We run drone courses for schools and colleges, and we repair our own machines between courses. We need a six-rotor camera drone with a solar panel on top, to teach flight, power and charging outdoors in dry weather.

1. Quantity: 200 a year.
2. In flying order, no more than 1 m across the turning propellers and 400 mm high.
3. Packed with the propellers off, it must fit a case of 560 x 420 x 400 mm inside. Apart from taking off the propellers, packing needs no tools, and nothing may be left loose.
4. Take-off mass up to 4 kg with battery and camera, plus a payload of 0.5 kg.
5. Full thrust at least 1.5 times the loaded weight.
6. Nine minutes of hovering on one 14.8 V battery, without the payload.
7. A 9 W solar panel that tops up the battery. Charging must stop by itself when the battery is full, and below 0 or above 45 °C. With the battery unplugged, nothing may be able to turn a propeller.
8. It carries our action camera: 65 wide, 46 high and 22 mm deep, with a lens that stands out 7 mm more, 75 g, on its own cell. The picture stays level while the craft banks 30° either way, and the camera tilts from the horizon to at least 80° down.
9. Students land hard. Allow for 3 g on landing, fully loaded.
10. Our technicians replace broken arms, motors and legs with hand keys and without soldering.
11. The maker is a small machining and routing shop. It has no carbon-fibre sheet or tube to work with.

---

**Six rotors inside a metre**

The brief's heaviest case is 4.5 kg, or 44 N. Thrust of 1.5 times that is 66 N, so 11 N a rotor. I choose a 580 rpm-per-volt outrunner that gives 12 N with its propeller. The six rotors lean 7° inward because the arms rise 7°, so they lift 6 x 12 x cos 7° = 71 N, which is 1.6 times the loaded weight.

Propeller size is a contest between span and flight time. In a regular hexagon, neighbouring hubs are as far apart as each hub is from the centre. A 13 inch propeller with 11 mm between discs pushes the span to about 1,010 mm, which fails. A 10 inch one fits easily but needs about 15% more power than 11.5 inch, and hovering time drops to about eight minutes. I take 11.5 x 6 inch, 292 mm across: hubs 303 mm from the centre, discs about 11 mm apart, 895 mm over all.

At 3.6 kg the ideal hovering power for those discs is about 210 W. I reckon with 440 W at the battery. A 5 Ah pack holds 74 Wh, and nine tenths of it lasts 74 x 0.9 / 440 = 0.15 h, or nine minutes. There is no margin in that.

Hovering takes 5 A a motor from the battery, and about 0.12 N m. Full thrust takes 15 A and 0.25 N m, which is the motor's peak and above its continuous 0.19 N m, so it is for bursts only. The speed controllers are 30 A types and the battery plug is rated for 150 A.

**Getting it into the case**

With fixed arms the frame is about 700 mm across. Arms that unplug would leave six loose pieces and eighteen power contacts to wear. Arms that swing sideways in one plane run into each other: each reaches 237 mm from its pivot, and the next pivot is only 115 mm away. So the arms fold down, beside the legs.

Each arm turns on an M3 bolt between two lugs of a hinge block. The block stands between the two centre plates, which are 26 mm apart. Thrust of 12 N at 197 mm gives 2.4 N m about the bolt, and it presses the arm's flange against the block. Only the top 4 mm of the flange bears, about 20 mm above the bolt, so the force is 118 N, or 1.3 MPa over a 23 mm width. The latch on top therefore carries no thrust, only the arm's weight, three times over in a hard landing.

That latch is a wing turned by finger. A 10° cone on its hook draws the flange tight, and a spring drops the wing onto a steel pin. It must be lifted 1 mm before it will turn, against 10 N or more from the spring, so vibration should not open it. Rubber rings in the hinge brake the arm while it folds. Four arms fold 90°; the two side arms meet the landing gear at 80°. Folded, the craft takes about 500 x 380 x 339 mm.

The arms are 18 mm tubes with 1.5 mm walls. At the socket's mouth the bending moment is 12 N x 172 mm = 2.1 N m, or 7 MPa. The motor leads run inside, with slack for the fold.

**Landing on two legs**

At 3 g the loaded craft puts 132 N on the ground, 66 N a side. Four legs would share this better, but they would crowd the folded arms and the camera's view. I use one leg a side, splayed 20°, with a skid 244 mm long and a track of 320 mm. With 33 N on each foot, about 102 mm from the tee, a skid of laminate tube, 12 mm with a 2 mm wall, would see 25 MPa. If one foot takes everything, that becomes about 100 MPa, and I do not trust the laminate there. So the skids are 6061-T6 aluminium tube, 12 mm with a 1 mm wall: 132 N x 102 mm / 88 mm³ = 153 MPa, where it yields at about 240 MPa, for about the same weight.

That landing also bends the leg sideways at its clamp, with 132 N x 77 mm = 10.2 N m. The foot, 110 mm along the skid from the leg's axis, adds 132 N x 110 mm = 14.5 N m, which the splay divides into 13.6 N m of bending fore and aft and 5 N m of twist. The two bends together make 17 N m. The arms' laminate tube would see 57 MPa from that, and over 100 MPa at the edge of its key hole. So the legs are 6061-T6 too, 18 mm with a 1 mm wall: 17 N m / 215 mm³ = 79 MPa. The key hole is on the outer side, where only the sideways bend counts: 47 MPa, or about 150 MPa at the hole's edge with the twist. The pair weighs about 17 g more than in laminate.

The clamps must be strengthened for the same bending and twist before release. I have still to work out how thick their 2 mm walls must become beside the slits, and how to key the leg in its tee, where only the grip of a pinch screw resists the twist.

With no carbon to be had, plates and arm tubes are phenolic laminate. The bottom plate, lower deck and panel carrier are 3 mm thick because they work in bending; the other plates are 2 mm.

**Panel, battery and camera**

Nine watts is 2% of what hovering takes, and a panel that could hold the craft up would need nearly fifty times the area. So the panel charges the pack and no more, in eight hours of full sun at best. It measures 280 x 268 mm, and the propellers pass about 11 mm under its clipped corners, a gap to be tested at full thrust, when the blades bend up. A charger board lifts its 12 V to the pack's voltage and cuts off by voltage and temperature. Its only way to the pack is through signal pins in the battery plug. Pull that plug and the drives are dead, even in sunshine.

The battery lies on the rear half of a deck 50 mm below the frame, and the camera hangs under the front half on four rubber dampers. Two bolts pass freely through the lower damper plate and catch it if a damper lets go. Two direct-drive motors turn the camera, 45° each way in roll and from 30° up to 90° down in pitch. The camera's centre lies on the pitch axis and 24.5 mm beside the roll axis. That is 0.018 N m, against 0.03 N m from the motor, before the pitch motor on the other side balances part of it.

**Making and servicing 200 a year**

Plates are routed and tubes sawn, with key holes drilled in a jig. Hinge blocks and sockets, 1,200 of each a year, are milled from 6061-T6 aluminium, and their pivot holes are also drilled in a jig. Posts and propeller adapters are turned. Two camera brackets are laser-cut 5052 sheet with one bend each. The rubber feet are moulded. The power and charger boards are made to my layout. Motors, propellers, the other electronics, dampers and panel are bought.

Blocks, power board and legs go on the bottom plate first, then the speed controllers. The arms follow while the bay is open, so that their leads can be plugged in. The top plate, latches, lower deck, panel and battery come next, and the propellers last.

A leg tube changes from outside with two pinch screws and a key screw. A broken skid is changed together with its tee, in which it is bonded. An arm or a motor costs more time: panel, carrier, latches and top plate come off to give room at its plugs. That is the price of leads that run inside the arms.

**Check against the brief**

- Size in flying order: met, 895 mm across and 359 mm high at the blade tips.
- Packed size: met, about 500 x 380 x 339 mm. Nothing loose: not met yet. The washers and nuts can go back on their studs, but the model has no holder for the six propellers, and needs one. No tools: met, but fingers must reach 35 to 43 mm in under the panel to the latches, with about 40 mm of height.
- Mass: to be weighed. My target is 3.2 kg; my tally of the pieces is nearer 3.6 kg.
- Payload of 0.5 kg: met by calculation. The deck has room ahead of the battery, and a hook-and-loop strap through two slots in its nose holds the payload there. At 3 g that takes 0.5 x 9.81 x 3 = 15 N; a lap of 40 x 16 mm holds 32 N at a low 0.05 N/mm². Whether a smooth payload slips lengthwise under the strap is to be tested. Without a payload the heavier battery puts the balance about 10 mm behind the centre; with 0.5 kg under the strap it is about 7 mm ahead.
- Thrust: 1.6 times the loaded weight by calculation, to be tested.
- Nine minutes: to be tested, with no margin. If it falls short, the craft must lose mass or take a larger pack.
- Panel, charge cut-off and dead drives: met by the circuit; the cut-off points are to be tested.
- Camera: angles met; steadiness to be tested.
- 3 g landing: on a level landing the leg and skid tubes hold by calculation; their joints are to be tested. Landing on one foot is the weak spot: the tubes hold there too by calculation, but it is not met until the clamps are changed, and then it must be tested too. The leg also puts 132 N x 85 mm = 11 N m sideways, and the 14.5 N m from the foot, into the 3 mm bottom plate, whose stress I must work out before release. The model still has the unstrengthened clamps.
- Repairs: met, without soldering, if spare motors come with plugs on their leads, but slow for arms and motors. A broken arm root also needs a spanner for its pivot nut, and a motor needs one for its propeller nut.
- The maker: no carbon sheet or tube is needed. Whether the shop can make 200 a year is to be tested: 41 milled pieces a craft come to 8,200 a year.

design.py (build123d, millimetres) builds the pieces and their assembly, and ends with product, the parts list, where each made piece names the folder of its shop programs. Its other words: bodies: what moves as one, the first standing still; joins: how the copies of a body hold; joints: a tree, each at 0 in the pose drawn; after: joints that move first; holds_by: the pair that keeps a setting, or hand, or load; stops: copies that meet at the end of a range; springs: their two ends; cables: drawn only; order: each copy with the way it comes from, and how far; show: about six seconds of the product at work; carries: the load of its use; yearly: how many are made in a year; spec: the ratings, loads, sizes and flows of such a product; turn: leaves its place by turning; drives: what moves each axis; tools: tool points with their payload; balances: it walks, flies, swims or balances. Part 1 of 3:

FILE: design.py
"""Solar hexacopter of the 600 mm class: six folding arms, two T-skids, a two-axis camera gimbal and a solar panel."""

import functools
from math import acos, atan2, cos, degrees, radians, sin, tan

from build123d import *


# Threads and holes, by thread size. Every screw in metal without a lock nut goes in with medium threadlocker
PITCH = {2: 0.4, 2.5: 0.45, 3: 0.5, 4: 0.7, 5: 0.8}
TAP_DRILL = {2: 1.6, 2.5: 2.05, 3: 2.5, 4: 3.3}
CLEAR = {2: 2.3, 2.5: 2.8, 3: 3.3}
RUN_OUT = 2  # drilled below a blind thread
LEAD_IN = 0.4
RUBBER_GRIP, PLUG_GRIP = 0.4, 0.04  # oversize of rubber bushes and of plugs
SUNK_D = 6.8  # countersink for ISO 10642 M3
PIN_D, PIN_DRILL, PIN_SEAT, PIN_FIT, PIN_PLAY, PIN_DEPTH = 2.5, 2.35, 2.48, 2.52, 2.6, 5  # ISO 2338 pins: pressed, located, free
TUBE_PIN_L, DOWEL_L, LOCK_PIN_L = 4, 8, 12
KEY_PAD = 12.5  # from a clamp's axis to the seat of the screw whose tip keys the tube

PLATE_T, BASE_T = 2, 3
TUBE_D, TUBE_SEAT, TUBE_END_GAP = 18, 18.05, 0.5
TUBE_WALL, LEG_WALL, SKID_WALL = 1.5, 1, 1  # arms in laminate, legs and skids in aluminium
BARREL_D = 22  # outside of every tube clamp
TAPE_T, SMALL_TAPE, LARGE_TAPE = 2, (18, 18), (30, 30)  # double-sided foam tape

# Landing gear
FOOT_D, FOOT_L, FOOT_DEPTH, FOOT_BORE = 24, 28, 23, 11.4
FOOT_TIP_D, FOOT_NECK_D, FOOT_TREAD = 20, 19, (6, 17)
SKID_D, SKID_L, SKID_SEAT = 12, 244, 12.1  # the skid is bonded in its tee with epoxy, and has no hole where it bends most
SPLAY, LEG_X, LEG_SPAN = 20, 75, 249  # the leg's axis, from the bottom plate to the skid
TEE_TOP, TEE_FLOOR, TEE_WAIST, TEE_BOTTOM, TEE_TIP_D, TEE_SEAM = 25, 10, 13, 8, 15, (1, 0.3)
TEE_ROUND = 9.5  # its underside follows the skid, 4 clear of the ground
EAR_W, EAR_OUT, EAR_SCREW, EAR_H, EAR_SLIT, EAR_FILLET = 10, 18, 14.5, 9, 2, 3.5  # pinch ears of tee and leg block
LEG_FLANGE, LEG_FLANGE_R, LEG_FLANGE_T, LEG_BLOCK_L, LEG_FLOOR, LEG_KEY = (24, 42), 5, 11, 24, 6, 17
LEG_SCREWS = [(x, y) for x in (-2, 8) for y in (-16, 16)]
LEG_L = LEG_SPAN - TEE_FLOOR - LEG_FLOOR

# Centre frame
ARMS = 6
BLOCK_R, BLOCK_T, BLOCK_W, BLOCK_H, BLOCK_SCREW, BLOCK_THREAD = 105, 10, 30, 26, 12, 7.5
BLOCK_EDGE, BLOCK_DOWEL = 0.5, 7.8  # two dowels in its foot aim each arm
SIDE_R, SIDE_HALF, TIP_HALF, TIP_SETBACK = 91, 30, 16, 0.4
BOTTOM_Z = FOOT_D / 2 + LEG_SPAN * cos(radians(SPLAY))
BAY_Z = BOTTOM_Z + BASE_T
TOP_Z = BAY_Z + BLOCK_H
ROOF_Z = TOP_Z + PLATE_T
TAIL_W, TAIL_Y, TAIL_FILLET = 46, 165, 5  # carries the satellite receiver clear of the panel
WIRE_HOLE_D = 12
ROOF_HOLES = [(-44, -66), (44, -66), (-37, 42), (37, 42)]  # for leads
FLOOR_HOLE, FLOOR_HOLE_D = (-50, 0), 10  # for the gimbal's leads
VENT_D = 36

# Arm fold
DIHEDRAL, FOLD, SIDE_FOLD = 7, 90, 80
PIVOT_X, LUG_R, LUG_FILLET, PIVOT_D, FORK_W = 10, 4, 4.5, 3.05, 23.2
WAY_D, BLOCK_WAY_Z, BUSH_L, BUSH_WALL = 10, 12.5, 8, 1  # the phase leads' way and its bushes
SOCKET_W, AXIS_Z, FLANGE_X, SOCKET_FLOOR, SOCKET_L, KNUCKLE_R, BARREL_BLEND = 23, 9, 4.5, 5, 25, 6, 1.5
SEAT_H, SEAT_RELIEF = 4, 0.5  # only the flange's top bears on the block
SPUR_W, SPUR_REACH, SPUR_NOSE, SPUR_END_R, SPUR_RELIEF, SPUR_PLAY = 9, 12, 1, 3, (4.1, 7.5), 0.5  # ends the fold in a notch of the block's foot
BRAKE_RING, BRAKE_SEAT = (4, 1.5), (7.4, 1.05)  # an O-ring in each cheek, squeezed 23%: about 0.4 N m of drag, so an arm stays where it is put
SLIT_W, SLIT_FROM, SOCKET_KEY_X = 1, 9, 11
TONGUE_W, TONGUE_H, TONGUE_R = 7, 5.5, 8.5
WEDGE, DRAW = 10, 0.3  # tongue and hook are cones that lock themselves; the latch can sink so much further to take up wear
COLLAR_D, COLLAR_SEAT, COLLAR_W, COLLAR_X, COLLAR_EAR, COLLAR_SCREW, COLLAR_SLIT = 26, 22.05, 6, 15, 19, 15.5, 1.5
LATCH_H, LATCH_NECK_H, LATCH_NECK_D, LATCH_HUB_D, LATCH_BORE = 10, 3.7, 9.2, 14, 5.1
WING_L, WING_W, HOOK_R = 34, 5, 12.5
LOCK_Y, LOCK_HOLE_H, LOCK_STOP_R, LATCH_LIFT = 6.2, 1.5, 1.65, 1.3  # shut, the latch drops 1 onto a pin, and must be lifted to turn
SHOULDER_D, SHOULDER_L, SHOULDER_THREAD, WAVE_GAP, WAVE_ROOM_D, HEAD_ROOM_D = 5, 10, 8, 3, 8.2, 9.4
LATCH_TURN = round(degrees(acos((TONGUE_W / 2 + 2.75) / BLOCK_SCREW)), 1)  # until the hook meets a screw head
BACK = PIVOT_X - BLOCK_T / 2  # from the pivot to the block's face
SHOULDER_Z = BLOCK_H - LUG_R  # from the pivot to the block's top
LATCH_HEAD_Z = SHOULDER_L - PLATE_T - DRAW  # from the latch's underside to its screw's head

# Motor mount
MOTOR_X = 197  # from the pivot, along the tube
BOX_HALF_L, BOX_HALF_W, BOX_WAIST, BOX_BULGE, BOX_H, BOX_CORNER = 38, 21.5, 18, 2, 18, 3
BOX_WALL, BOX_BACK_WALL, BOX_ROOM_R = 2, 4, (8, 13)
BOX_SCREWS, BOX_THREAD = (69, 35), 7.5
SIDE_SLOT = (60, 2.5)
CLAMP_L, CLAMP_GAP, CLAMP_FLANGE, CLAMP_EAR_X, CLAMP_EAR_Y, CLAMP_EAR_R, CLAMP_FILLET = 27, 0.3, 5, 8, 13.5, 3, 3.2
CAP_END_GAP, CAP_WINDOWS, CAP_WINDOW_W, CAP_WINDOW_Z, MOUNT_PIN = 0.5, (7, 18), 3, 7, 10
PLATE_SLOT_X, PLATE_SLOT, SHAFT_HOLE_D = 26, (20, 8), 9
CLAMP_X = -BOX_HALF_L - CLAMP_L
TUBE_X = SOCKET_FLOOR + TUBE_END_GAP
ARM_L = MOTOR_X - BOX_HALF_L - TUBE_END_GAP - TUBE_X

# Motor, adapter and propeller
MOTOR_D, MOTOR_H, MOTOR_BASE_H, MOTOR_CAP_H, MOTOR_CAN = 32, 34, 6, 4, 0.6
STATOR_D, STACK_H, STACK_Z, POST_D, POST_H, SHAFT_D = 27.6, 14, 11, 12, 28, 4
BEARING_D, BEARING_W, BEARING_Z = 9, 4, (1.5, 24)  # 684 ZZ
MOTOR_HOLES = [(s * r * cos(radians(a)), s * r * sin(radians(a))) for r, a in ((25 / 2, 45), (19 / 2, 135)) for s in (1, -1)]  # M3, pairs 25 and 19 apart
MOTOR_THREAD = 5
ADAPTER_D, ADAPTER_T, ADAPTER_H, ADAPTER_PCD, ADAPTER_CBORE, PILOT_D, PILOT_H = 20, 2.5, 6, 15, 4.4, 8, 1.5
STUD_D, STUD_TOP, STUD_THREAD, STUD_TIP, PILOT_PLAY = 5, 26, 12, 0.6, 0.03  # M5 propeller stud
HUB_D, HUB_H, HUB_BORE, WASHER_D, WASHER_T, WASHER_EDGE = 14, 8, 5.1, 15, 2.5, 1
# Blade rows: radius, chord, angle, thickness, share of the chord ahead of the axis
BLADE = [(4, 10, 12, 3.8, 0.5), (14, 12, 24, 3.4, 0.52), (27, 19, 29, 2.8, 0.56), (42, 29, 27, 2.4, 0.5), (58, 34, 22, 2.1, 0.48),
         (76, 33, 18, 1.8, 0.5), (95, 31, 15, 1.5, 0.53), (116, 27, 12, 1.2, 0.57), (134, 21, 10, 0.9, 0.6), (146, 12, 9, 0.6, 0.6)]
BLADE_EDGE, CAMBER = 0.3, 0.04
PROP_ANGLES = (89, 75, 91, 99, 90, 86)

# Lower deck and battery
DECK_POST_D, DECK_POST_L, DECK_STUD, POST_THREAD, TOMMY_D = 5.5, 50, 8, 8, 1.6
DECK_SIDE = [(25.5, 78), (51, 96), (28, 144)]  # the rear half mirrors the front
DECK_Z = BOTTOM_Z - DECK_POST_L
DECK_HOLES, DECK_HOLE_D, DECK_SIDE_HOLE, DECK_SIDE_HOLE_D = (-7, -42, -77), 9, (31, 99), 8
NOSE_SLOT_AT, NOSE_SLOT, NOSE_HOLE, NOSE_HOLE_D = (19, -126), (26, 4), (25, -138), 2.5
GIMBAL_BOLTS, CROSS_SLOT = (-18, -65), 24
BATTERY, BATTERY_Y, BATTERY_R, BATTERY_PAD_T = (45, 140, 36), 70, 3, 1
STRAP_W, STRAP_T, STRAP_Y, STRAP_SLOT = 16, 1.2, (54, 117), (19, 3)

# Solar panel
PANEL, PANEL_T, PANEL_CLIP, PANEL_MARGIN = (280, 268), 1.2, 28, 8
CELL_STRIP, CELL_COLUMNS, COLUMN_GAP, CELL_ROWS, ROW_GAP, CELL_T, RIBBON_W, RIBBON_T = 23, (4, 4, 3), 7, 8, 1.5, 0.2, 2, 0.1
TAB_W, TAB_OUT = 1.2, 4
PANEL_POST_D, PANEL_POST_L, PANEL_POSTS = 6, 53, (100, 110)
CARRIER_BAND, CARRIER_ARM_W, CARRIER_TIPS = 12, 18, (196, 216)  # its arms reach under the corners that overhang the rotors
PANEL_FRAME, PANEL_FRAME_R, PANEL_PAD = (256, CARRIER_TIPS[1] + CARRIER_BAND), 20, (180, 10)
BROACH_HOLE, BROACH_NUT = 4.2, (5.6, 1.5)  # broaching nut KF2-M3
CARRIER_Z = ROOF_Z + PANEL_POST_L
PANEL_Z = CARRIER_Z + BASE_T + PLATE_T + TAPE_T

# Gimbal
GIMBAL_X, GIMBAL_Y, PITCH_POSE = 4, -62, 7  # where roll and pitch cross; the hung mass has its centre between the dampers
DAMPERS, DAMPER_Y, DAMPER_GAP, DAMPER_BALL, DAMPER_HOLE, DAMPER_LIP, DAMPER_BORE = (72, 38), -35, 14, 15, 7, (11, 2), 5
DAMPER_LOBE, GIMBAL_TONGUE = 15, (30, 72)
GIMBAL_SPINE, GIMBAL_SPINE_Y = (36, 102), 13
DROP_SLEEVE_L, DROP_HOLE_D, DROP_WASHER = 20, 9, (12, 1)  # the two bolts pass free through the lower plate, and catch it if a damper lets go
GIMBAL_PLATE_Z = DECK_Z - BASE_T - 2 * PLATE_T - DAMPER_GAP
GM_D, GM_L, GM_BASE, GM_RING, GM_BORE, GM_SHAFT, GM_SEAMS = 30, 29, 12, 4.5, 5, 7, (4, 23)
GM_HOLES = [(s * r * cos(radians(a)), s * r * sin(radians(a))) for r, a in ((19 / 2, 45), (16 / 2, 135)) for s in (1, -1)]  # M3, pairs 19 and 16 apart
GM_PCD, GM_THREAD, GM_WAY_D = 14, 5, 8
ROLL_ARM_X, ROLL_ARM_H, ROLL_ARM_WEB, ROLL_ARM_SIDE, ROLL_ARM_STEP = -46.5, 28, 3.5, 9, 20
ROLL_ARM_BACK, ROLL_ARM_T, ROLL_ARM_END, ROLL_ARM_FILLET = 31, 4, 13, 4.5
SHEET_T, BEND_R = 2, 2.5
BRACKET_W, BRACKET_H, BRACKET_FOOT, BRACKET_BOLTS = 30, 66, 25, (20, 19)
CRADLE_Y, CRADLE_TOP, CRADLE_L, CRADLE_R = (-8, 11), 22, 56, 3
CAMERA, CAMERA_X, CAMERA_R, CAMERA_FRONT = (65, 22, 46), 24.5, 2, 2
LENS_X, LENS_D, LENS_H, BUTTON_X, BUTTON_D = 14.5, 26, 7, -17, 16
TIE_X, TIE_W, TIE_T = 21.5, 4.8, 1.3
PITCH_MOTOR_X = ROLL_ARM_X + ROLL_ARM_WEB
CRADLE_X = PITCH_MOTOR_X + GM_L
BRACKET_Y = ROLL_ARM_BACK + ROLL_ARM_T + GM_L
GIMBAL_Z = GIMBAL_PLATE_Z - BRACKET_H

# Electronics
BOARD_T, SPACER_L, POWER_SPACER_L = 1.6, 5, 10
POWER_D, POWER_HOLE_R, POWER_PLUG_R, POWER_PLUGS = 88, 36, 35, {"gimbal": 180, "controller": 300}
XT30, XT30_NOSE, XT30_TAIL, XT30_POLES, XT30_PLUG_L, XT30_HOLE = (4, 10.2, 5.2), (6, 8.6, 3.6), 4, 5, 13.5, 1.9  # Amass XT30PW and XT30U
CHARGER, CHARGER_Y, CHARGER_HOLES, CHARGER_PLUG_X = (56, 46), 60, (48, 38), 22
ESC, ESC_AT, ESC_SLEEVE, ESC_SLEEVE_PITCH = (38, 24, 9), (68, -9), (5.5, 16), 7
ESC_HUMP, ESC_TAPE_X, ESC_TIE_X, ESC_TIE = (13, 11, 5.5), 3, -8.5, (2.5, 1.1)  # its capacitor and supply leads lie on top, under a tie
FC, FC_Y, FC_DAMPERS, FC_GAP, FC_BALL = (50, 82, 15), -15, (64, 60), 6, 11
FC_PINS, PIN_PITCH, SIGNAL_D, SIGNAL_Y, LABEL_X = 14, 2.54, 1.6, -69.5, 30
FC_SOCKETS, FC_SOCKET_Y = (26, 12), 18
RADIO, RADIO_AT, GPS_D, GPS_H = (20, 38, 10), (60, 18), 48, 13
FEED_AT, FEED_ANGLE, FEED_POLES, FEED_HOLE_D, FEED_SLOT, FEED_SLOT_X = (16, 25), 30, 14, 4.4, (18, 48), 5  # the battery's way to the power board
MAIN_SOCKET, MAIN_SOCKET_X, MAIN_PLUG_L, MAIN_SCREWS, MAIN_EAR_X, MAIN_EAR = (22, 28, 16), 22, 20, 37, 26, 7  # under the bottom plate, beside the battery
GIMBAL_BOARD, GIMBAL_BOARD_Y, IMU = (42, 42, 7), 43, (2.5, 14, 10)
FC_Z = ROOF_Z + FC_GAP + PLATE_T + TAPE_T

UP = (Align.CENTER, Align.CENTER, Align.MIN)
DOWN = (Align.CENTER, Align.CENTER, Align.MAX)
LEVEL = Plane.XY.rotated((0, DIHEDRAL, 0))  # the horizontal, seen from an arm
LEG_SEAT = Plane.XY.rotated((0, SPLAY, 0))  # the bottom plate, seen from a leg


def grid(size):
    return [(sx * size[0] / 2, sy * size[1] / 2) for sx in (-1, 1) for sy in (-1, 1)]


def turned(x, y, angle):
    return x * cos(radians(angle)) - y * sin(radians(angle)), x * sin(radians(angle)) + y * cos(radians(angle))


def corners(sketch, test):
    return [v for v in sketch.vertices() if test(v.X, v.Y)]


def bore(d, depth):
    Cylinder(d / 2, depth, align=DOWN, mode=Mode.SUBTRACT)


def tapped(d, depth):
    bore(d, depth)
    bore(TAP_DRILL[d], depth + RUN_OUT)


def lead_in(d):
    Cone(d / 2 - LEAD_IN, d / 2 + LEAD_IN, 2 * LEAD_IN, align=DOWN, mode=Mode.SUBTRACT)


def pin_seat():
    bore(PIN_SEAT, PIN_DEPTH)
    bore(PIN_DRILL, PIN_DEPTH + 1)


def pinch_hole():
    """Across a pair of ears, from the outer face of the first: clear, then tapped M2.5."""
    bore(CLEAR[2.5], EAR_W / 2)
    bore(2.5, EAR_W)


BLOCK_HOLES = [turned(BLOCK_R, s * BLOCK_SCREW, 60 * k) for k in range(ARMS) for s in (1, -1)]
DECK_POSTS = [p for p in BLOCK_HOLES if abs(p[0]) < BLOCK_R / 2]
LEG_HOLES = [(s * (LEG_X + x), s * y) for s in (1, -1) for x, y in LEG_SCREWS]
CHARGER_POSTS = [(x, CHARGER_Y + y) for x, y in grid(CHARGER_HOLES)]
POWER_POSTS = [turned(POWER_HOLE_R, 0, 120 * k) for k in range(3)]
BLOCK_DOWELS = [turned(BLOCK_R, s * BLOCK_DOWEL, 60 * k) for k in range(ARMS) for s in (1, -1)]
LOCK_PINS = [turned(BLOCK_R, LOCK_Y, 60 * k) for k in range(ARMS)]
FEED = Pos(*FEED_AT) * Rot(0, 0, FEED_ANGLE)
XT30_R = POWER_D / 2 - XT30[0] - XT30_TAIL  # to the pins of the speed controllers' sockets


# ---------------------------------------------------------------- plates and tubes

def star():
    """Outline that both centre plates share: a tip for each hinge, hollow sides between."""
    tip = BLOCK_R + BLOCK_T / 2 - TIP_SETBACK
    with BuildSketch() as outline:
        Polygon(*[p for k in range(ARMS) for p in (turned(tip, -TIP_HALF, 60 * k), turned(tip, TIP_HALF, 60 * k),
                                                   turned(SIDE_R, -SIDE_HALF, 60 * k + 30), turned(SIDE_R, SIDE_HALF, 60 * k + 30))], align=None)
        fillet(corners(outline, lambda x, y: Vector(x, y).length < BLOCK_R), 20)
        fillet(corners(outline, lambda x, y: Vector(x, y).length > tip), 2)
    return outline.sketch


def make_bottom_plate():
    with BuildPart() as plate:
        with BuildSketch():
            add(star())
            with PolarLocations(BLOCK_R + PIVOT_X, ARMS):  # room for the folded arms' spurs
                RectangleRounded(2 * (SPUR_REACH + 2 * SPUR_PLAY), SPUR_W + 2 * SPUR_PLAY, 1.6, mode=Mode.SUBTRACT)
            with Locations(FEED * Pos(FEED_SLOT_X, 0)):  # the battery socket passes through, soldered to its board
                RectangleRounded(*FEED_SLOT, 4, mode=Mode.SUBTRACT)
        extrude(amount=BASE_T)
        with Locations(*BLOCK_HOLES, *LEG_HOLES, *POWER_POSTS, *[FEED * Pos(MAIN_EAR_X, s * MAIN_SCREWS / 2) for s in (1, -1)]):
            Hole(CLEAR[3] / 2)
        with Locations(*BLOCK_DOWELS):
            Hole(PIN_FIT / 2)
        with Locations(FLOOR_HOLE):
            Hole(FLOOR_HOLE_D / 2)
    return plate.part


def make_top_plate():
    with BuildPart() as plate:
        with BuildSketch() as outline:
            add(star())
            SlotCenterPoint((0, TAIL_Y / 2), (0, TAIL_Y), TAIL_W)
            fillet(corners(outline, lambda x, y: 0 < y < BLOCK_R and abs(abs(x) - TAIL_W / 2) < 0.01), TAIL_FILLET)
        extrude(amount=PLATE_T)
        with Locations(*BLOCK_HOLES, *grid(PANEL_POSTS), *CHARGER_POSTS):
            Hole(CLEAR[3] / 2)
        with Locations(*LOCK_PINS):
            Hole(PIN_PLAY / 2)
        with PolarLocations(BLOCK_R, ARMS):
            Hole(LATCH_BORE / 2 + 0.1)
        with Locations(*ROOF_HOLES):
            Hole(WIRE_HOLE_D / 2)
        with Locations(*[(x, FC_Y + y) for x, y in grid(FC_DAMPERS)]):
            Hole(DAMPER_HOLE / 2)
        with Locations((0, FC_Y)):
            Hole(VENT_D / 2)
    return plate.part


def make_lower_deck():
    with BuildPart() as deck:
        with BuildSketch() as outline:
            side = [(x, -y) for x, y in DECK_SIDE[::-1]] + DECK_SIDE
            Polygon(*side, *[(-x, -y) for x, y in side], align=None)
            fillet(outline.vertices(), 5)
            with Locations(NOSE_SLOT_AT, (-NOSE_SLOT_AT[0], NOSE_SLOT_AT[1])):
                SlotOverall(*NOSE_SLOT, rotation=90, mode=Mode.SUBTRACT)
            with Locations(*[(s * (BATTERY[0] + STRAP_SLOT[1]) / 2, STRAP_Y[1]) for s in (1, -1)]):
                SlotOverall(STRAP_SLOT[0] + 1, STRAP_SLOT[1], rotation=90, mode=Mode.SUBTRACT)
            with Locations(*[(0, y) for y in GIMBAL_BOLTS]):
                SlotOverall(CROSS_SLOT, CLEAR[3], mode=Mode.SUBTRACT)
        extrude(amount=BASE_T)
        with Locations(*DECK_POSTS):
            Hole(CLEAR[3] / 2)
        with Locations(NOSE_HOLE, (-NOSE_HOLE[0], NOSE_HOLE[1])):
            Hole(NOSE_HOLE_D / 2)
        with Locations(*[(0, y) for y in DECK_HOLES]):
            Hole(DECK_HOLE_D / 2)
        with Locations(*[(s * DECK_SIDE_HOLE[0], -DECK_SIDE_HOLE[1]) for s in (1, -1)]):
            Hole(DECK_SIDE_HOLE_D / 2)
    return deck.part


def make_panel_carrier():
    """A band over the four posts, with an arm to each corner of the panel's frame."""
    outside = [size + CARRIER_BAND for size in PANEL_POSTS]
    with BuildPart() as carrier:
        with BuildSketch() as outline:
            Rectangle(*outside)
            for s in (1, -1):
                SlotCenterToCenter(Vector(CARRIER_TIPS).length, CARRIER_ARM_W, rotation=s * degrees(atan2(*CARRIER_TIPS[::-1])))
            fillet(corners(outline, lambda x, y: min(abs(abs(x) - outside[0] / 2), abs(abs(y) - outside[1] / 2)) < 0.01), CARRIER_ARM_W)
            RectangleRounded(*[size - CARRIER_BAND for size in PANEL_POSTS], CARRIER_BAND, mode=Mode.SUBTRACT)
        extrude(amount=BASE_T)
        with Locations(*grid(PANEL_POSTS), *grid(CARRIER_TIPS)):
            Hole(CLEAR[3] / 2)
    return carrier.part


def make_panel_frame():
    """Bonded under the panel, and screwed to the carrier from below."""
    window = ((PANEL_FRAME[0] - 3 * CARRIER_BAND) / 2, PANEL_FRAME[1] - 2 * CARRIER_BAND)
    with BuildPart() as frame:
        with BuildSketch():
            RectangleRounded(*PANEL_FRAME, PANEL_FRAME_R)
            with GridLocations(window[0] + CARRIER_BAND, 0, 2, 1):
                RectangleRounded(*window, PANEL_FRAME_R - CARRIER_BAND, mode=Mode.SUBTRACT)
        extrude(amount=PLATE_T)
        with Locations(*grid(CARRIER_TIPS)):
            Hole(BROACH_HOLE / 2)
    return frame.part


def damper_outline(spacing):
    """A waisted plate with a lobe for each of four dampers."""
    with BuildSketch() as outline:
        RectangleRounded(spacing[0] + DAMPER_LOBE, spacing[1] + DAMPER_LOBE, DAMPER_LOBE / 2)
        with Locations(*[(s * (spacing[0] + DAMPER_LOBE) / 2, 0) for s in (1, -1)]):
            RectangleRounded(DAMPER_LOBE, spacing[1] - DAMPER_LOBE - 4, 5, mode=Mode.SUBTRACT)
        with Locations(*grid(spacing)):
            Circle(DAMPER_HOLE / 2, mode=Mode.SUBTRACT)
    return outline.sketch


def make_controller_plate():
    with BuildPart() as plate:
        extrude(damper_outline(FC_DAMPERS), PLATE_T)
    return plate.part


def make_gimbal_top_plate():
    with BuildPart() as plate:
        with BuildSketch() as outline:
            add(damper_outline(DAMPERS))
            RectangleRounded(*GIMBAL_TONGUE, 3)
            fillet(corners(outline, lambda x, y: abs(abs(y) - (DAMPERS[1] + DAMPER_LOBE) / 2) < 0.01 and abs(x) < DAMPERS[0] / 3), 3)
        extrude(amount=PLATE_T)
        with Locations(*[(0, y - DAMPER_Y) for y in GIMBAL_BOLTS]):
            Hole(CLEAR[3] / 2)
    return plate.part


def make_gimbal_lower_plate():
    with BuildPart() as plate:
        with BuildSketch() as outline:
            add(damper_outline(DAMPERS))
            with Locations((0, GIMBAL_SPINE_Y)):
                RectangleRounded(*GIMBAL_SPINE, 5)
            fillet(corners(outline, lambda x, y: abs(abs(y) - (DAMPERS[1] + DAMPER_LOBE) / 2) < 0.01 and abs(x) < DAMPERS[0] / 3), 5)
        extrude(amount=PLATE_T)
        with Locations(*[(s * BRACKET_BOLTS[0] / 2, GIMBAL_Y + BRACKET_Y + BRACKET_BOLTS[1] - DAMPER_Y) for s in (1, -1)]):
            Hole(CLEAR[3] / 2)
        with Locations(*[(0, y - DAMPER_Y) for y in GIMBAL_BOLTS]):
            Hole(DROP_HOLE_D / 2)
    return plate.part


def box_outline(wall=0, back=0):
    """The motor mount from above: hollow sides and a rounded outer end."""
    x0, x1, y = back - BOX_HALF_L, BOX_HALF_L - wall, BOX_HALF_W - wall
    with BuildSketch() as outline:
        with BuildLine():
            ThreePointArc((-BOX_HALF_L, -y), (0, wall - BOX_WAIST), (x1, -y))
            ThreePointArc((x1, -y), (x1 + BOX_BULGE, 0), (x1, y))
            ThreePointArc((x1, y), (0, BOX_WAIST - wall), (-BOX_HALF_L, y))
            Line((-BOX_HALF_L, y), (-BOX_HALF_L, -y))
        make_face()
        if back:
            split(bisect_by=Plane.YZ.offset(x0))
        fillet(corners(outline, lambda x, y: x < 0), BOX_ROOM_R[0] if wall else BOX_CORNER)
        fillet(corners(outline, lambda x, y: x > 0), BOX_ROOM_R[1] if wall else BOX_CORNER)
    return outline.sketch


def make_motor_plate():
    """Closes the mount above and below."""
    with BuildPart() as plate:
        with BuildSketch():
            add(box_outline())
            with Locations((-PLATE_SLOT_X, 0), (PLATE_SLOT_X, 0)):
                RectangleRounded(PLATE_SLOT[1], PLATE_SLOT[0], 2.5, mode=Mode.SUBTRACT)
        extrude(amount=PLATE_T)
        with Locations(*grid(BOX_SCREWS)):
            Hole(CLEAR[2.5] / 2)
        with Locations(*MOTOR_HOLES):
            Hole(CLEAR[3] / 2)
        Hole(SHAFT_HOLE_D / 2)
    return plate.part


ARM_KEYS = (SOCKET_KEY_X - TUBE_X, ARM_L + TUBE_END_GAP - MOUNT_PIN)
LEG_KEY_Z = LEG_L + LEG_FLOOR - LEG_KEY


def make_arm_tube():
    with BuildPart() as tube:
        with BuildSketch(Plane.YZ):
            Circle(TUBE_D / 2)
            Circle(TUBE_D / 2 - TUBE_WALL, mode=Mode.SUBTRACT)
        extrude(amount=ARM_L)
        with Locations(*[(x, 0, 0) for x in ARM_KEYS]):
            bore(PIN_PLAY, TUBE_D)
    return tube.part


def make_leg_tube():
    with BuildPart() as tube:
        with BuildSketch():
            Circle(TUBE_D / 2)
            Circle(TUBE_D / 2 - LEG_WALL, mode=Mode.SUBTRACT)
        extrude(amount=LEG_L)
        with Locations(Plane.YZ.offset(TUBE_D / 2).shift_origin((TUBE_D / 2, 0, LEG_KEY_Z))):
            bore(PIN_PLAY, TUBE_D / 2)
    return tube.part


def make_skid_tube():
    with BuildPart() as tube:
        with BuildSketch(Plane.XZ):
            Circle(SKID_D / 2)
            Circle(SKID_D / 2 - SKID_WALL, mode=Mode.SUBTRACT)
        extrude(amount=SKID_L / 2, both=True)
    return tube.part


# ---------------------------------------------------------------- arm fold

def make_hinge_block():
    with BuildPart() as block:
        with BuildSketch(Plane.XZ) as side:
            Rectangle(BLOCK_T, BLOCK_H, align=(Align.CENTER, Align.MIN))
            Rectangle(PIVOT_X, 2 * LUG_R, align=(Align.MIN, Align.MIN))
            with Locations((PIVOT_X, LUG_R)):
                Circle(LUG_R)
            fillet(corners(side, lambda x, z: abs(x - BLOCK_T / 2) + abs(z - 2 * LUG_R) < 0.01), LUG_FILLET)
        extrude(amount=BLOCK_W / 2, both=True)
        chamfer([edge for cheek in block.faces().filter_by(Plane.XZ) for edge in cheek.edges()], BLOCK_EDGE)
        Box(BLOCK_T, SPUR_W + 2 * SPUR_PLAY, LUG_R + SPUR_NOSE, align=UP, mode=Mode.SUBTRACT)  # the spur bears on this notch's roof
        with Locations((BLOCK_T / 2, 0, 0)):
            Box(2 * PIVOT_X, FORK_W, BLOCK_H, align=(Align.MIN, Align.CENTER, Align.MIN), mode=Mode.SUBTRACT)
        with Locations(Plane.XZ.shift_origin((PIVOT_X, 0, LUG_R))):
            Hole(PIVOT_D / 2)
        with Locations(Plane.YZ.offset(BLOCK_T / 2).shift_origin((BLOCK_T / 2, 0, BLOCK_WAY_Z))):
            bore(WAY_D, BLOCK_T)
            lead_in(WAY_D)
        with Locations(Plane.XY.offset(BLOCK_H), Plane.XY.rotated((180, 0, 0))), Locations((0, BLOCK_SCREW), (0, -BLOCK_SCREW)):
            tapped(3, BLOCK_THREAD)
        with Locations((0, 0, BLOCK_H)):
            bore(4, BLOCK_H - BLOCK_WAY_Z)  # the latch's shoulder screw
        with Locations((0, LOCK_Y, BLOCK_H), *[Pos(0, s * BLOCK_DOWEL) * Rot(180, 0, 0) for s in (1, -1)]):
            pin_seat()
    return block.part


def keyed_ring():
    """A barrel's outside with a flat pad toward +x, for the screw that keys its tube."""
    with BuildSketch() as outline:
        Circle(BARREL_D / 2)
        Rectangle(BARREL_D / 2, BARREL_D / 2, rotation=-45, align=(Align.MIN, Align.MIN))
        split(bisect_by=Plane.YZ.offset(KEY_PAD), keep=Keep.BOTTOM)
    return outline.sketch


def wedge_r(below):
    """The radius of tongue and hook about the latch's axis, so far below the tongue's top."""
    return TONGUE_R + below * tan(radians(WEDGE))


def tongue():
    """On the socket's flange, over the pivot."""
    with BuildPart() as piece:
        with Locations((-PIVOT_X, 0)):
            Cone(wedge_r(TONGUE_H), wedge_r(0), TONGUE_H, align=UP)
        Box(2 * BACK, TONGUE_W, TONGUE_H, align=UP, mode=Mode.INTERSECT)
        fillet([e for e in piece.edges() if 0.1 < e.center().Z < TONGUE_H - 0.1 and e.center().X > 0.1 - BACK and abs(e.center().Y) > 1], 1)
    return piece.part


def make_arm_socket():
    """About its pivot, x along the tube. The flange lies on the block in flight, the spur when folded."""
    side_view = Plane(origin=(0, 0, 0), x_dir=LEVEL.x_dir, z_dir=(0, -1, 0))
    with BuildPart() as socket:
        with BuildSketch(side_view) as side:
            Polygon((SEAT_RELIEF - BACK, -BACK), (2 * BACK, -BACK), (2 * BACK, SHOULDER_Z), (-BACK, SHOULDER_Z), (-BACK, SHOULDER_Z - SEAT_H), align=None)
            fillet(corners(side, lambda u, w: u < 0 and w < 0), KNUCKLE_R)
        extrude(amount=BARREL_D, both=True)
        with BuildSketch(side_view):
            with Locations((-SPUR_NOSE, 0)):
                Rectangle(2 * BACK, SPUR_REACH, align=(Align.MIN, Align.MAX))
            with Locations((-SPUR_RELIEF[0], -SPUR_RELIEF[1])):
                Circle(SPUR_RELIEF[0], mode=Mode.SUBTRACT)
        extrude(amount=SPUR_W / 2, both=True)
        split(bisect_by=Plane.YZ.offset(FLANGE_X), keep=Keep.BOTTOM)
        fillet(socket.edges().filter_by(Axis.Y).sort_by(Axis.Z)[0], SPUR_END_R)
        with BuildSketch(Plane(origin=(FLANGE_X, 0, AXIS_Z), x_dir=(0, 0, -1), z_dir=(1, 0, 0))):
            add(keyed_ring())
        extrude(amount=COLLAR_X - FLANGE_X)
        fillet(socket.faces().filter_by(Plane.YZ).sort_by(SortBy.AREA)[-1].inner_wires().edges(), BARREL_BLEND)
        Box(4 * SOCKET_L, SOCKET_W, 4 * SOCKET_L, mode=Mode.INTERSECT)
        with Locations(LEVEL.offset(SHOULDER_Z)):
            add(tongue())
        with Locations(Plane.YZ.offset(SOCKET_L).shift_origin((SOCKET_L, 0, AXIS_Z))):
            Cylinder(BARREL_D / 2, SOCKET_L - COLLAR_X, align=DOWN)
            bore(TUBE_SEAT, SOCKET_L - SOCKET_FLOOR)
            bore(WAY_D, 2 * SOCKET_L)
            lead_in(TUBE_SEAT)
        with BuildSketch(Plane.XZ):
            with Locations((SOCKET_L, AXIS_Z)):
                SlotOverall(2 * (SOCKET_L - SLIT_FROM), SLIT_W)
        extrude(amount=SOCKET_W, both=True, mode=Mode.SUBTRACT)
        with Locations(Plane.XZ.offset(SOCKET_W / 2), Plane.ZX.offset(SOCKET_W / 2)):
            bore(PIVOT_D, SOCKET_W)
            bore(*BRAKE_SEAT)
        with Locations((SOCKET_KEY_X, 0, AXIS_Z)):
            bore(2.5, KEY_PAD)
    return socket.part


def eared_ring(d, out):
    """A ring's outside with a pair of pinch ears toward -y."""
    with BuildSketch() as outline:
        Circle(d / 2)
        Rectangle(EAR_W, out, align=(Align.CENTER, Align.MAX))
        fillet(corners(outline, lambda x, y: 0.01 - out < y < -1), EAR_FILLET)
        fillet(corners(outline, lambda x, y: y < 0.01 - out), 1.5)
    return outline.sketch


def make_pinch_collar():
    with BuildPart() as collar:
        with BuildSketch():
            add(eared_ring(COLLAR_D, COLLAR_EAR))
            Circle(COLLAR_SEAT / 2, mode=Mode.SUBTRACT)
            Rectangle(COLLAR_SLIT, COLLAR_D, align=(Align.CENTER, Align.MAX), mode=Mode.SUBTRACT)
        extrude(amount=COLLAR_W)
        with Locations((0, 0, COLLAR_W)):
            lead_in(COLLAR_SEAT)
        with Locations(Plane.YZ.offset(EAR_W / 2).shift_origin((EAR_W / 2, -COLLAR_SCREW, COLLAR_W / 2))):
            pinch_hole()
    return collar.part


def make_latch():
    """A wing latch. Its spring wedges the hook down over the socket's tongue; turned home, a lug meets the lock pin and a hole drops onto it."""
    tongue_top = TONGUE_H - PLATE_T - DRAW
    with BuildPart() as latch:
        with BuildSketch():
            Rectangle(HOOK_R, TONGUE_W, align=(Align.MIN, Align.CENTER))
            Circle(HOOK_R, mode=Mode.INTERSECT)
        extrude(amount=LATCH_NECK_H)
        Cone(wedge_r(tongue_top), wedge_r(tongue_top - LATCH_NECK_H), LATCH_NECK_H, align=UP, mode=Mode.SUBTRACT)
        with BuildSketch(Plane.XY.offset(LATCH_NECK_H)) as plan:
            Rectangle(2 * HOOK_R, TONGUE_W, align=(Align.MIN, Align.CENTER))
            Circle(HOOK_R, mode=Mode.INTERSECT)
            Circle(LATCH_HUB_D / 2)
            SlotOverall(WING_L, WING_W, rotation=90)
            fillet(corners(plan, lambda x, y: abs(Vector(x, y).length - LATCH_HUB_D / 2) < 0.01 and abs(y) > 1), 1.6)
        extrude(amount=LATCH_H - LATCH_NECK_H)
        with BuildSketch():  # neck and stop lug
            Rectangle(LATCH_NECK_D / 2, LATCH_HUB_D, align=(Align.MAX, Align.MIN))
            Circle(LATCH_HUB_D / 2, mode=Mode.INTERSECT)
            Circle(LATCH_NECK_D / 2)
            with Locations((LOCK_STOP_R - PIN_PLAY / 2, LOCK_Y)):
                Circle(LOCK_STOP_R, mode=Mode.SUBTRACT)
        extrude(amount=LATCH_NECK_H)
        with Locations((0, LOCK_Y, LATCH_NECK_H + LOCK_HOLE_H)):
            bore(PIN_PLAY, LOCK_HOLE_H)
        with Locations((0, 0, LATCH_H)):
            bore(LATCH_BORE, LATCH_H)
            bore(WAVE_ROOM_D, LATCH_H - LATCH_HEAD_Z + WAVE_GAP)
            bore(HEAD_ROOM_D, LATCH_H - LATCH_HEAD_Z + LATCH_LIFT)
    return latch.part


# ---------------------------------------------------------------- motor mount

def clamp_half(side, length):
    """Half a tube clamp, above (1) or below (-1) the tube's axis, with an ear for a screw on each side."""
    with BuildPart() as half:
        with BuildSketch(Plane.YZ.offset(CLAMP_X)) as section:
            Circle(BARREL_D / 2)
            Rectangle(2 * BOX_HALF_W, 2 * CLAMP_FLANGE)
            fillet(corners(section, lambda y, z: abs(y) < BARREL_D / 2 - 0.1), CLAMP_FILLET)
            Circle(TUBE_SEAT / 2, mode=Mode.SUBTRACT)
        extrude(amount=length)
        split(bisect_by=Plane.XY.offset(side * CLAMP_GAP), keep=Keep.TOP if side > 0 else Keep.BOTTOM)
        with BuildSketch() as plan:
            with Locations((CLAMP_X, 0)):
                Rectangle(CLAMP_L, BARREL_D, align=(Align.MIN, Align.CENTER))
            with Locations((CLAMP_X + CLAMP_EAR_X, 0)):
                SlotCenterToCenter(2 * CLAMP_EAR_Y, 2 * CLAMP_EAR_R, rotation=90)
            if side < 0:
                with Locations((-BOX_HALF_L, 0)):
                    Rectangle(BOX_BACK_WALL, 2 * BOX_WAIST, align=(Align.MIN, Align.CENTER))
                fillet(corners(plan, lambda x, y: abs(x + BOX_HALF_L) + abs(abs(y) - BARREL_D / 2) < 0.01), CLAMP_FILLET)
            fillet(corners(plan, lambda x, y: abs(abs(x - CLAMP_X - CLAMP_EAR_X) - CLAMP_EAR_R) + abs(abs(y) - BARREL_D / 2) < 0.01), 2.2)
        extrude(amount=BARREL_D, both=True, mode=Mode.INTERSECT)
        with Locations(*[(CLAMP_X + CLAMP_EAR_X, s * CLAMP_EAR_Y) for s in (1, -1)]):
            Hole((CLEAR[2.5] if side > 0 else 2.5) / 2)
    return half.part


def make_motor_mount():
    """About the motor's axis and the tube's."""
    with BuildPart() as mount:
        extrude(box_outline(), BOX_H / 2, both=True)
        extrude(box_outline(BOX_WALL, BOX_BACK_WALL), BOX_H / 2, both=True, mode=Mode.SUBTRACT)
        with BuildSketch(Plane.XZ):
            SlotOverall(*SIDE_SLOT)
        extrude(amount=BOX_HALF_W, both=True, mode=Mode.SUBTRACT)
        with Locations(Plane.YZ.offset(-BOX_HALF_L + BOX_BACK_WALL + 1)):
            bore(WAY_D, BOX_BACK_WALL + 1)
        add(clamp_half(-1, CLAMP_L))
        with Locations(Plane.XY.offset(BOX_H / 2), Plane.XY.rotated((180, 0, 0)).offset(BOX_H / 2)), GridLocations(*BOX_SCREWS, 2, 2):
            tapped(2.5, BOX_THREAD)
        with Locations((-BOX_HALF_L - MOUNT_PIN, 0, 0)):
            bore(PIN_SEAT, BARREL_D)
    return mount.part


def make_mount_cap():
    with BuildPart() as cap:
        add(clamp_half(1, CLAMP_L - CAP_END_GAP))
        with Locations(*[(CLAMP_X + x, 0, CAP_WINDOW_Z) for x in CAP_WINDOWS]):
            Box(CAP_WINDOW_W, BARREL_D, BARREL_D, align=UP, mode=Mode.SUBTRACT)
    return cap.part


# ---------------------------------------------------------------- landing gear

def make_leg_block():
    """z along the leg, from where its axis meets the bottom plate. A cross cut frees the pinch ears from the flange."""
    with BuildPart() as block:
        with BuildSketch(Plane.XY.offset(-LEG_BLOCK_L)):
            add(eared_ring(BARREL_D, EAR_OUT), rotation=-90)
            add(keyed_ring())
        extrude(amount=LEG_BLOCK_L - LEG_FLANGE_T)
        with BuildSketch(Plane.XY.offset(-LEG_FLANGE_T)) as flange:
            with Locations((KEY_PAD, 0)):
                RectangleRounded(*LEG_FLANGE, LEG_FLANGE_R, align=(Align.MAX, Align.CENTER))
            RectangleRounded(EAR_OUT, EAR_W, 1.5, align=(Align.MAX, Align.CENTER))
            fillet(corners(flange, lambda x, y: abs(x + LEG_FLANGE[0] - KEY_PAD) + abs(abs(y) - EAR_W / 2) < 0.01), 4.5)
        extrude(amount=2 * LEG_FLANGE_T)
        split(bisect_by=LEG_SEAT, keep=Keep.BOTTOM)
        with Locations(Plane.XY.rotated((180, 0, 0)).offset(LEG_BLOCK_L)):
            bore(TUBE_SEAT, LEG_BLOCK_L - LEG_FLOOR)
            lead_in(TUBE_SEAT)
            Box(BARREL_D, EAR_SLIT, EAR_H, align=(Align.MAX, Align.CENTER, Align.MAX), mode=Mode.SUBTRACT)
            with Locations((0, 0, -EAR_H)):
                Box(BARREL_D, 2 * BARREL_D, EAR_SLIT, align=(Align.MAX, Align.CENTER, Align.MAX), mode=Mode.SUBTRACT)
        with Locations(Plane.YZ.offset(KEY_PAD).shift_origin((KEY_PAD, 0, -LEG_KEY))):
            bore(2.5, KEY_PAD)
        with Locations(Plane.XZ.offset(EAR_W / 2).shift_origin((-EAR_SCREW, -EAR_W / 2, EAR_H / 2 - LEG_BLOCK_L))):
            pinch_hole()
        with Locations(LEG_SEAT), Locations(*LEG_SCREWS):
            bore(3, 1.5 * LEG_FLANGE_T)
    return block.part


def tee_side(depth=0):
    """Radius and height of the tee's outside from its mouth to its tip, or of a line so deep under it."""
    return [(BARREL_D / 2 - depth, TEE_TOP), (BARREL_D / 2 - depth, TEE_WAIST), (TEE_TIP_D / 2 - depth, -TEE_BOTTOM)]


def make_tee():
    """About the skid's axis (y), z up the leg."""
    with BuildPart() as tee:
        with BuildSketch(Plane.XZ):
            Polygon((0, -TEE_BOTTOM), (0, TEE_TOP), *tee_side(), align=None)
        revolve(axis=Axis.Z)
        with BuildSketch(Plane.XZ):
            with Locations((0, TEE_ROUND - TEE_BOTTOM)):
                Rectangle(BARREL_D, BARREL_D, align=(Align.CENTER, Align.MAX))
                Circle(TEE_ROUND, mode=Mode.SUBTRACT)
        extrude(amount=BARREL_D, both=True, mode=Mode.SUBTRACT)
        with BuildSketch(Plane(origin=(0, 0, 0), x_dir=(0, -1, 0), z_dir=(-1, 0, 0))):  # the seam down its front
            Polygon(*tee_side(TEE_SEAM[1]), *tee_side(-1)[::-1], align=None)
        extrude(amount=TEE_SEAM[0] / 2, both=True, mode=Mode.SUBTRACT)
        with Locations(Plane.XZ):
            Hole(SKID_SEAT / 2)
        with BuildSketch(Plane.XY.offset(TEE_TOP - EAR_H)):
            add(eared_ring(BARREL_D, EAR_OUT), rotation=180)
            split(bisect_by=Plane.XZ, keep=Keep.BOTTOM)
        extrude(amount=EAR_H)
        with Locations((0, 0, TEE_TOP)):
            bore(TUBE_SEAT, TEE_TOP - TEE_FLOOR)
            lead_in(TUBE_SEAT)
            Box(EAR_SLIT, BARREL_D, EAR_H, align=(Align.CENTER, Align.MIN, Align.MAX), mode=Mode.SUBTRACT)
        with Locations(Plane.YZ.offset(EAR_W / 2).shift_origin((EAR_W / 2, EAR_SCREW, TEE_TOP - EAR_H / 2))):
            pinch_hole()
    return tee.part


def make_skid_foot():
    """Its mouth at z = 0; the tread is the ring that stands on the ground."""
    a, b = FOOT_TREAD
    with BuildPart() as foot:
        with BuildSketch(Plane.XZ) as section:
            Polygon((FOOT_BORE / 2, 0), (FOOT_NECK_D / 2, 0), (FOOT_NECK_D / 2 + 0.2, a), (FOOT_D / 2 - 0.2, a), (FOOT_D / 2, b), (FOOT_TIP_D / 2, b),
                    (FOOT_TIP_D / 2 - 0.3, FOOT_L), (0, FOOT_L), (0, FOOT_DEPTH), (FOOT_BORE / 2, FOOT_DEPTH), align=None)
            fillet(corners(section, lambda r, z: r > 1 and z > FOOT_L - 0.1), 5)
            fillet(corners(section, lambda r, z: r > FOOT_BORE / 2 + 1 and z < 0.1 or r > FOOT_D / 2 - 1 and z < a + 0.1), 1.5)
        revolve(axis=Axis.Z)
        with Locations(Plane.XY.rotated((180, 0, 0))):
            lead_in(FOOT_BORE)
    return foot.part


# ---------------------------------------------------------------- turned pieces and propellers

def make_deck_post():
    """Its stud is the hinge block's fourth screw."""
    with BuildPart() as post:
        Cylinder(DECK_POST_D / 2, DECK_POST_L, align=DOWN)
        Cylinder(3 / 2, DECK_STUD, align=UP)
        chamfer(post.edges().group_by(Axis.Z)[-1], LEAD_IN)
        with Locations(Plane.XY.rotated((180, 0, 0)).offset(DECK_POST_L)):
            tapped(3, POST_THREAD)
        with Locations(Plane.YZ.shift_origin((0, 0, -DECK_POST_L / 2))):
            Hole(TOMMY_D / 2)  # for a tommy bar
    return post.part


def make_panel_post():
    with BuildPart() as post:
        Cylinder(PANEL_POST_D / 2, PANEL_POST_L, align=UP)
        with Locations(Plane.XY.offset(PANEL_POST_L), Plane.XY.rotated((180, 0, 0))):
            tapped(3, POST_THREAD)
    return post.part


def make_prop_adapter():
    with BuildPart() as adapter:
        Cylinder((PILOT_D - PILOT_PLAY) / 2, PILOT_H, align=DOWN)
        Cylinder(ADAPTER_D / 2, ADAPTER_T, align=UP)
        Cylinder(WASHER_D / 2, ADAPTER_H, align=UP)
        Cylinder(STUD_D / 2, STUD_TOP, align=UP)
        chamfer(adapter.edges().group_by(Axis.Z)[-1], STUD_TIP)
        with Locations((0, 0, ADAPTER_H)), PolarLocations(ADAPTER_PCD / 2, 3):
            bore(ADAPTER_CBORE, ADAPTER_H - ADAPTER_T)
            bore(CLEAR[2], ADAPTER_H)
    return adapter.part


def make_prop_washer():
    with BuildPart() as washer:
        Cylinder(WASHER_D / 2, WASHER_T, align=UP)
        chamfer(washer.edges().group_by(Axis.Z)[-1], WASHER_EDGE)
        Hole(HUB_BORE / 2)
    return washer.part


def blade_line(row, side):
    """Points (y, z) from the leading to the trailing edge: the upper face (1), the lower (-1) or the camber line (0)."""
    _, chord, angle, thick, ahead = row
    points = []
    for s, full in ((0, 0), (0.1, 0.62), (0.3, 1), (0.55, 0.85), (0.8, 0.42), (1, 0)):
        y = chord * cos(radians(angle)) * (ahead - s)
        points.append((y, y * tan(radians(angle)) + 4 * CAMBER * chord * (s * (1 - s) - 0.2) + side * (BLADE_EDGE + (thick - BLADE_EDGE) * full) / 2))
    return points


@functools.cache
def make_propeller_ccw():
    """About the middle of its hub; 11.5 x 6 inch."""
    with BuildPart() as prop:
        for row in BLADE:
            with BuildSketch(Plane.YZ.offset(row[0])):
                with BuildLine():
                    upper, lower = Spline(blade_line(row, 1)), Spline(blade_line(row, -1))
                    Line(upper @ 0, lower @ 0)
                    Line(upper @ 1, lower @ 1)
                make_face()
        blade = loft()
        add(blade, rotation=(0, 0, 180))
        with BuildSketch(Plane.XZ):
            Polygon((0, -HUB_H / 2), (HUB_D / 2 - 0.1, -HUB_H / 2), (HUB_D / 2, 0), (HUB_D / 2 - 0.1, HUB_H / 2), (0, HUB_H / 2), align=None)
        revolve(axis=Axis.Z)
        Hole(HUB_BORE / 2)
    return prop.part


def make_propeller_cw():
    with BuildPart() as prop:
        add(mirror(make_propeller_ccw(), Plane.XZ, mode=Mode.PRIVATE))
    return prop.part

# ---------------------------------------------------------------- gimbal

def make_roll_arm():
    """About the point where the roll axis (y) and the pitch axis (x) cross."""
    back = ROLL_ARM_BACK + ROLL_ARM_T
    with BuildPart() as arm:
        with BuildSketch() as plan:
            Polygon((ROLL_ARM_X, -ROLL_ARM_H / 2), (PITCH_MOTOR_X, -ROLL_ARM_H / 2), (PITCH_MOTOR_X, ROLL_ARM_STEP), (ROLL_ARM_X + ROLL_ARM_SIDE, ROLL_ARM_STEP),
                    (ROLL_ARM_X + ROLL_ARM_SIDE, ROLL_ARM_BACK), (ROLL_ARM_END, ROLL_ARM_BACK), (ROLL_ARM_END, back), (ROLL_ARM_X, back), align=None)
            fillet(corners(plan, lambda x, y: abs(x - PITCH_MOTOR_X) + abs(y - ROLL_ARM_STEP) < 0.01 or x < 0 and y > ROLL_ARM_BACK - 0.01), ROLL_ARM_FILLET)
        extrude(amount=ROLL_ARM_H / 2, both=True)
        with BuildSketch(Plane.YZ.offset(ROLL_ARM_X)):
            Rectangle(ROLL_ARM_H, 2 * ROLL_ARM_H, align=(Align.MAX, Align.CENTER))
            Circle(ROLL_ARM_H / 2, mode=Mode.SUBTRACT)
        extrude(amount=ROLL_ARM_WEB, mode=Mode.SUBTRACT)
        with Locations(Plane(origin=(ROLL_ARM_X, 0, 0), x_dir=(0, 1, 0), z_dir=(-1, 0, 0))), Locations(*[(x, -y) for x, y in GM_HOLES]):
            CounterSinkHole(CLEAR[3] / 2, SUNK_D / 2, ROLL_ARM_WEB + 1, 90)
        with Locations(Plane.XZ.offset(-ROLL_ARM_BACK)):
            bore(GM_WAY_D, ROLL_ARM_T)
            with PolarLocations(GM_PCD / 2, 4, 45):
                bore(CLEAR[2], ROLL_ARM_T)
    return arm.part


def angle_section(upright, foot):
    """A bent strip seen from the side: the outer corner at the origin, one leg up, the other along."""
    with BuildSketch() as section:
        Polygon((0, 0), (foot, 0), (foot, SHEET_T), (SHEET_T, SHEET_T), (SHEET_T, upright), (0, upright), align=None)
        fillet(corners(section, lambda a, b: a + b < 0.01), BEND_R + SHEET_T)
        fillet(corners(section, lambda a, b: abs(a - SHEET_T) + abs(b - SHEET_T) < 0.01), BEND_R)
    return section.sketch


def make_roll_bracket():
    """About the roll motor's base; its foot lies under the lower damper plate."""
    with BuildPart() as bracket:
        with BuildSketch(Plane(origin=(0, 0, BRACKET_H), x_dir=(0, 1, 0), z_dir=(-1, 0, 0))):
            add(angle_section(BRACKET_H + BRACKET_W / 2, BRACKET_FOOT))
        extrude(amount=BRACKET_W / 2, both=True)
        with BuildSketch(Plane.XZ):
            Rectangle(2 * BRACKET_W, BRACKET_W, align=(Align.CENTER, Align.MAX))
            Circle(BRACKET_W / 2, mode=Mode.SUBTRACT)
        extrude(amount=-SHEET_T, mode=Mode.SUBTRACT)
        with Locations(Plane.XZ):
            bore(GM_WAY_D, SHEET_T)
            with Locations(*GM_HOLES):
                bore(CLEAR[3], SHEET_T)
        with Locations(*[(s * BRACKET_BOLTS[0] / 2, BRACKET_BOLTS[1], BRACKET_H) for s in (1, -1)]):
            bore(CLEAR[3], SHEET_T)
    return bracket.part


def make_cradle():
    """About the pitch motor's face."""
    drop = CAMERA[2] / 2 + SHEET_T
    with BuildPart() as cradle:
        with BuildSketch(Plane.XZ.offset(-CRADLE_Y[1]).shift_origin((0, CRADLE_Y[1], -drop))):
            add(angle_section(drop + CRADLE_TOP, CRADLE_L))
        extrude(amount=CRADLE_Y[1] - CRADLE_Y[0])
        fillet(cradle.edges().filter_by(Axis.X).group_by(Axis.Z)[-1] + cradle.edges().filter_by(Axis.Z).group_by(Axis.X)[-1], CRADLE_R)
        with Locations(Plane.YZ.offset(SHEET_T)):
            bore(GM_WAY_D, SHEET_T)
            with PolarLocations(GM_PCD / 2, 4, 45):
                bore(CLEAR[2], SHEET_T)
    return cradle.part


# ---------------------------------------------------------------- boards, tape and pads

def make_power_board():
    with BuildPart() as board:
        Cylinder(POWER_D / 2, BOARD_T, align=UP)
        with Locations(*POWER_POSTS):
            Hole(3.2 / 2)
        with Locations(FEED), GridLocations(0, FEED_POLES, 1, 2):
            Hole(FEED_HOLE_D / 2)
        with PolarLocations(XT30_R, ARMS, 30), GridLocations(0, XT30_POLES, 1, 2):
            Hole(XT30_HOLE / 2)
    return board.part


def make_charger_board():
    with BuildPart() as board:
        with BuildSketch():
            RectangleRounded(*CHARGER, 2)
        extrude(amount=BOARD_T)
        with GridLocations(*CHARGER_HOLES, 2, 2):
            Hole(3.2 / 2)
    return board.part


def pad(size, thick):
    with BuildPart() as piece:
        with BuildSketch():
            RectangleRounded(*size, 2)
        extrude(amount=thick)
    return piece.part


def make_small_tape():
    return pad(SMALL_TAPE, TAPE_T)


def make_large_tape():
    return pad(LARGE_TAPE, TAPE_T)


def make_panel_pad():
    return pad(PANEL_PAD, TAPE_T)


def make_battery_pad():
    return pad((BATTERY[0] - 8, BATTERY[1] - 20), BATTERY_PAD_T)


# ---------------------------------------------------------------- bought units

def seam(d, z):
    """A fine groove round a can."""
    with BuildSketch(Plane.XZ) as groove:
        with Locations((d / 2, z)):
            Rectangle(0.4, 0.4, rotation=45)
    revolve(groove.sketch, Axis.Z, mode=Mode.SUBTRACT)


def make_motor_base():
    with BuildPart() as base:
        Cylinder(MOTOR_D / 2, MOTOR_BASE_H, align=UP)
        chamfer(base.edges().group_by(Axis.Z)[0], 0.6)
        with Locations((0, 0, 1.5)), PolarLocations(MOTOR_D / 2, 4):
            Box(7, 10, 3.5, align=UP, mode=Mode.SUBTRACT)  # air windows; the leads leave by one
        Cylinder(POST_D / 2, POST_H, align=UP)
        Hole(BEARING_D / 2 - 1)
        Cylinder(BEARING_D / 2, BEARING_Z[0] + BEARING_W, align=UP, mode=Mode.SUBTRACT)
        with Locations((0, 0, POST_H)):
            bore(BEARING_D, BEARING_W)
        with Locations(*MOTOR_HOLES):
            Cylinder(3 / 2, MOTOR_THREAD, align=UP, mode=Mode.SUBTRACT)
    return base.part


def wound_stator(outside, post, z, stack, ends):
    """Twelve wound teeth on a ring."""
    with BuildPart() as stator:
        with BuildSketch(Plane.XY.offset(z)):
            Circle(outside / 2)
            Circle(outside / 2 - 1, mode=Mode.SUBTRACT)
            with PolarLocations(outside / 2, 12, 15):
                Rectangle(4, 1.5, mode=Mode.SUBTRACT)
            Circle(post / 2 + 2)
            Circle(post / 2, mode=Mode.SUBTRACT)
        extrude(amount=stack)
        with Locations((0, 0, z + stack / 2)), PolarLocations((outside + post) / 4 + 0.35, 12):
            Box((outside - post) / 2 - 2.3, post / 4 + 0.6, stack + 2 * ends)
    return stator.part


def make_motor_windings():
    return wound_stator(STATOR_D, POST_D, STACK_Z, STACK_H, 3.5)


def make_motor_bearing():
    with BuildPart() as bearing:
        Cylinder(BEARING_D / 2, BEARING_W, align=UP)
        Hole(SHAFT_D / 2 + 0.02)
    return bearing.part


def make_motor_bell():
    """Can, fourteen magnets, vented crown, shaft and its clip."""
    crown = MOTOR_H - MOTOR_CAP_H
    with BuildPart() as bell:
        with BuildSketch(Plane.XZ):
            Polygon((0, 0.3), (SHAFT_D / 2, 0.3), (SHAFT_D / 2, 0.8), (3.5, 0.8), (3.5, BEARING_Z[0] - 0.05), (SHAFT_D / 2, BEARING_Z[0] - 0.05), (SHAFT_D / 2, POST_H + 0.05),
                    (2.8, POST_H + 0.05), (2.8, crown), (MOTOR_D / 2 - MOTOR_CAN, crown), (MOTOR_D / 2 - MOTOR_CAN, MOTOR_BASE_H + 0.5), (MOTOR_D / 2, MOTOR_BASE_H + 0.5),
                    (MOTOR_D / 2, MOTOR_H - 1), (MOTOR_D / 2 - 1, MOTOR_H), (PILOT_D / 2, MOTOR_H), (PILOT_D / 2, MOTOR_H - 2), (0, MOTOR_H - 2), align=None)
        revolve(axis=Axis.Z)
        seam(MOTOR_D, crown - 2)
        with Locations((0, 0, STACK_Z + STACK_H / 2)), PolarLocations(STATOR_D / 2 + 0.95, 14):
            Box(1.4, 4.8, STACK_H + 1)
        with BuildSketch(Plane.XY.offset(crown - 0.5)):
            with PolarLocations(MOTOR_D / 2 - 1.5, 6, 30):
                RectangleRounded(9, 8, 2.5)
        extrude(amount=MOTOR_CAP_H + 0.5, mode=Mode.SUBTRACT)
        with Locations((0, 0, MOTOR_H)), PolarLocations(ADAPTER_PCD / 2, 3):
            bore(2, MOTOR_CAP_H)
    return bell.part


def make_gimbal_motor_base():
    with BuildPart() as base:
        Cylinder(GM_D / 2, GM_BASE, align=UP)
        seam(GM_D, GM_SEAMS[0])
        with Locations((0, 0, GM_BASE)):
            bore(GM_D - 2, GM_BASE - GM_THREAD - 1)
        Cylinder(POST_D / 2, GM_L - 6, align=UP)  # holds two ball bearings
        Hole(GM_SHAFT / 2 + 0.02)
        Cylinder(GM_SHAFT / 2 + 1.5, GM_THREAD + 1, align=UP, mode=Mode.SUBTRACT)
        Box(GM_D, 3, 3.5, align=(Align.MIN, Align.CENTER, Align.MIN), mode=Mode.SUBTRACT)  # channel for leads
        with Locations(*GM_HOLES):
            Cylinder(3 / 2, GM_THREAD, align=UP, mode=Mode.SUBTRACT)
    return base.part


def make_gimbal_motor_windings():
    return wound_stator(23, POST_D, GM_BASE, 8, 2)


def make_gimbal_motor_ring():
    """The steel ring with fourteen magnets, which stands out of the bell."""
    with BuildPart() as ring:
        with BuildSketch(Plane.XZ):
            Polygon((GM_D / 2 - 2, GM_BASE + 0.4), (GM_D / 2, GM_BASE + 0.4), (GM_D / 2, GM_BASE + GM_RING), (GM_D / 2 - 1, GM_BASE + GM_RING),
                    (GM_D / 2 - 1, GM_BASE + 9), (GM_D / 2 - 2, GM_BASE + 9), align=None)
        revolve(axis=Axis.Z)
        with Locations((0, 0, GM_BASE + 4.7)), PolarLocations(GM_D / 2 - 2.5, 14):
            Box(1.4, 4, 8)
    return ring.part
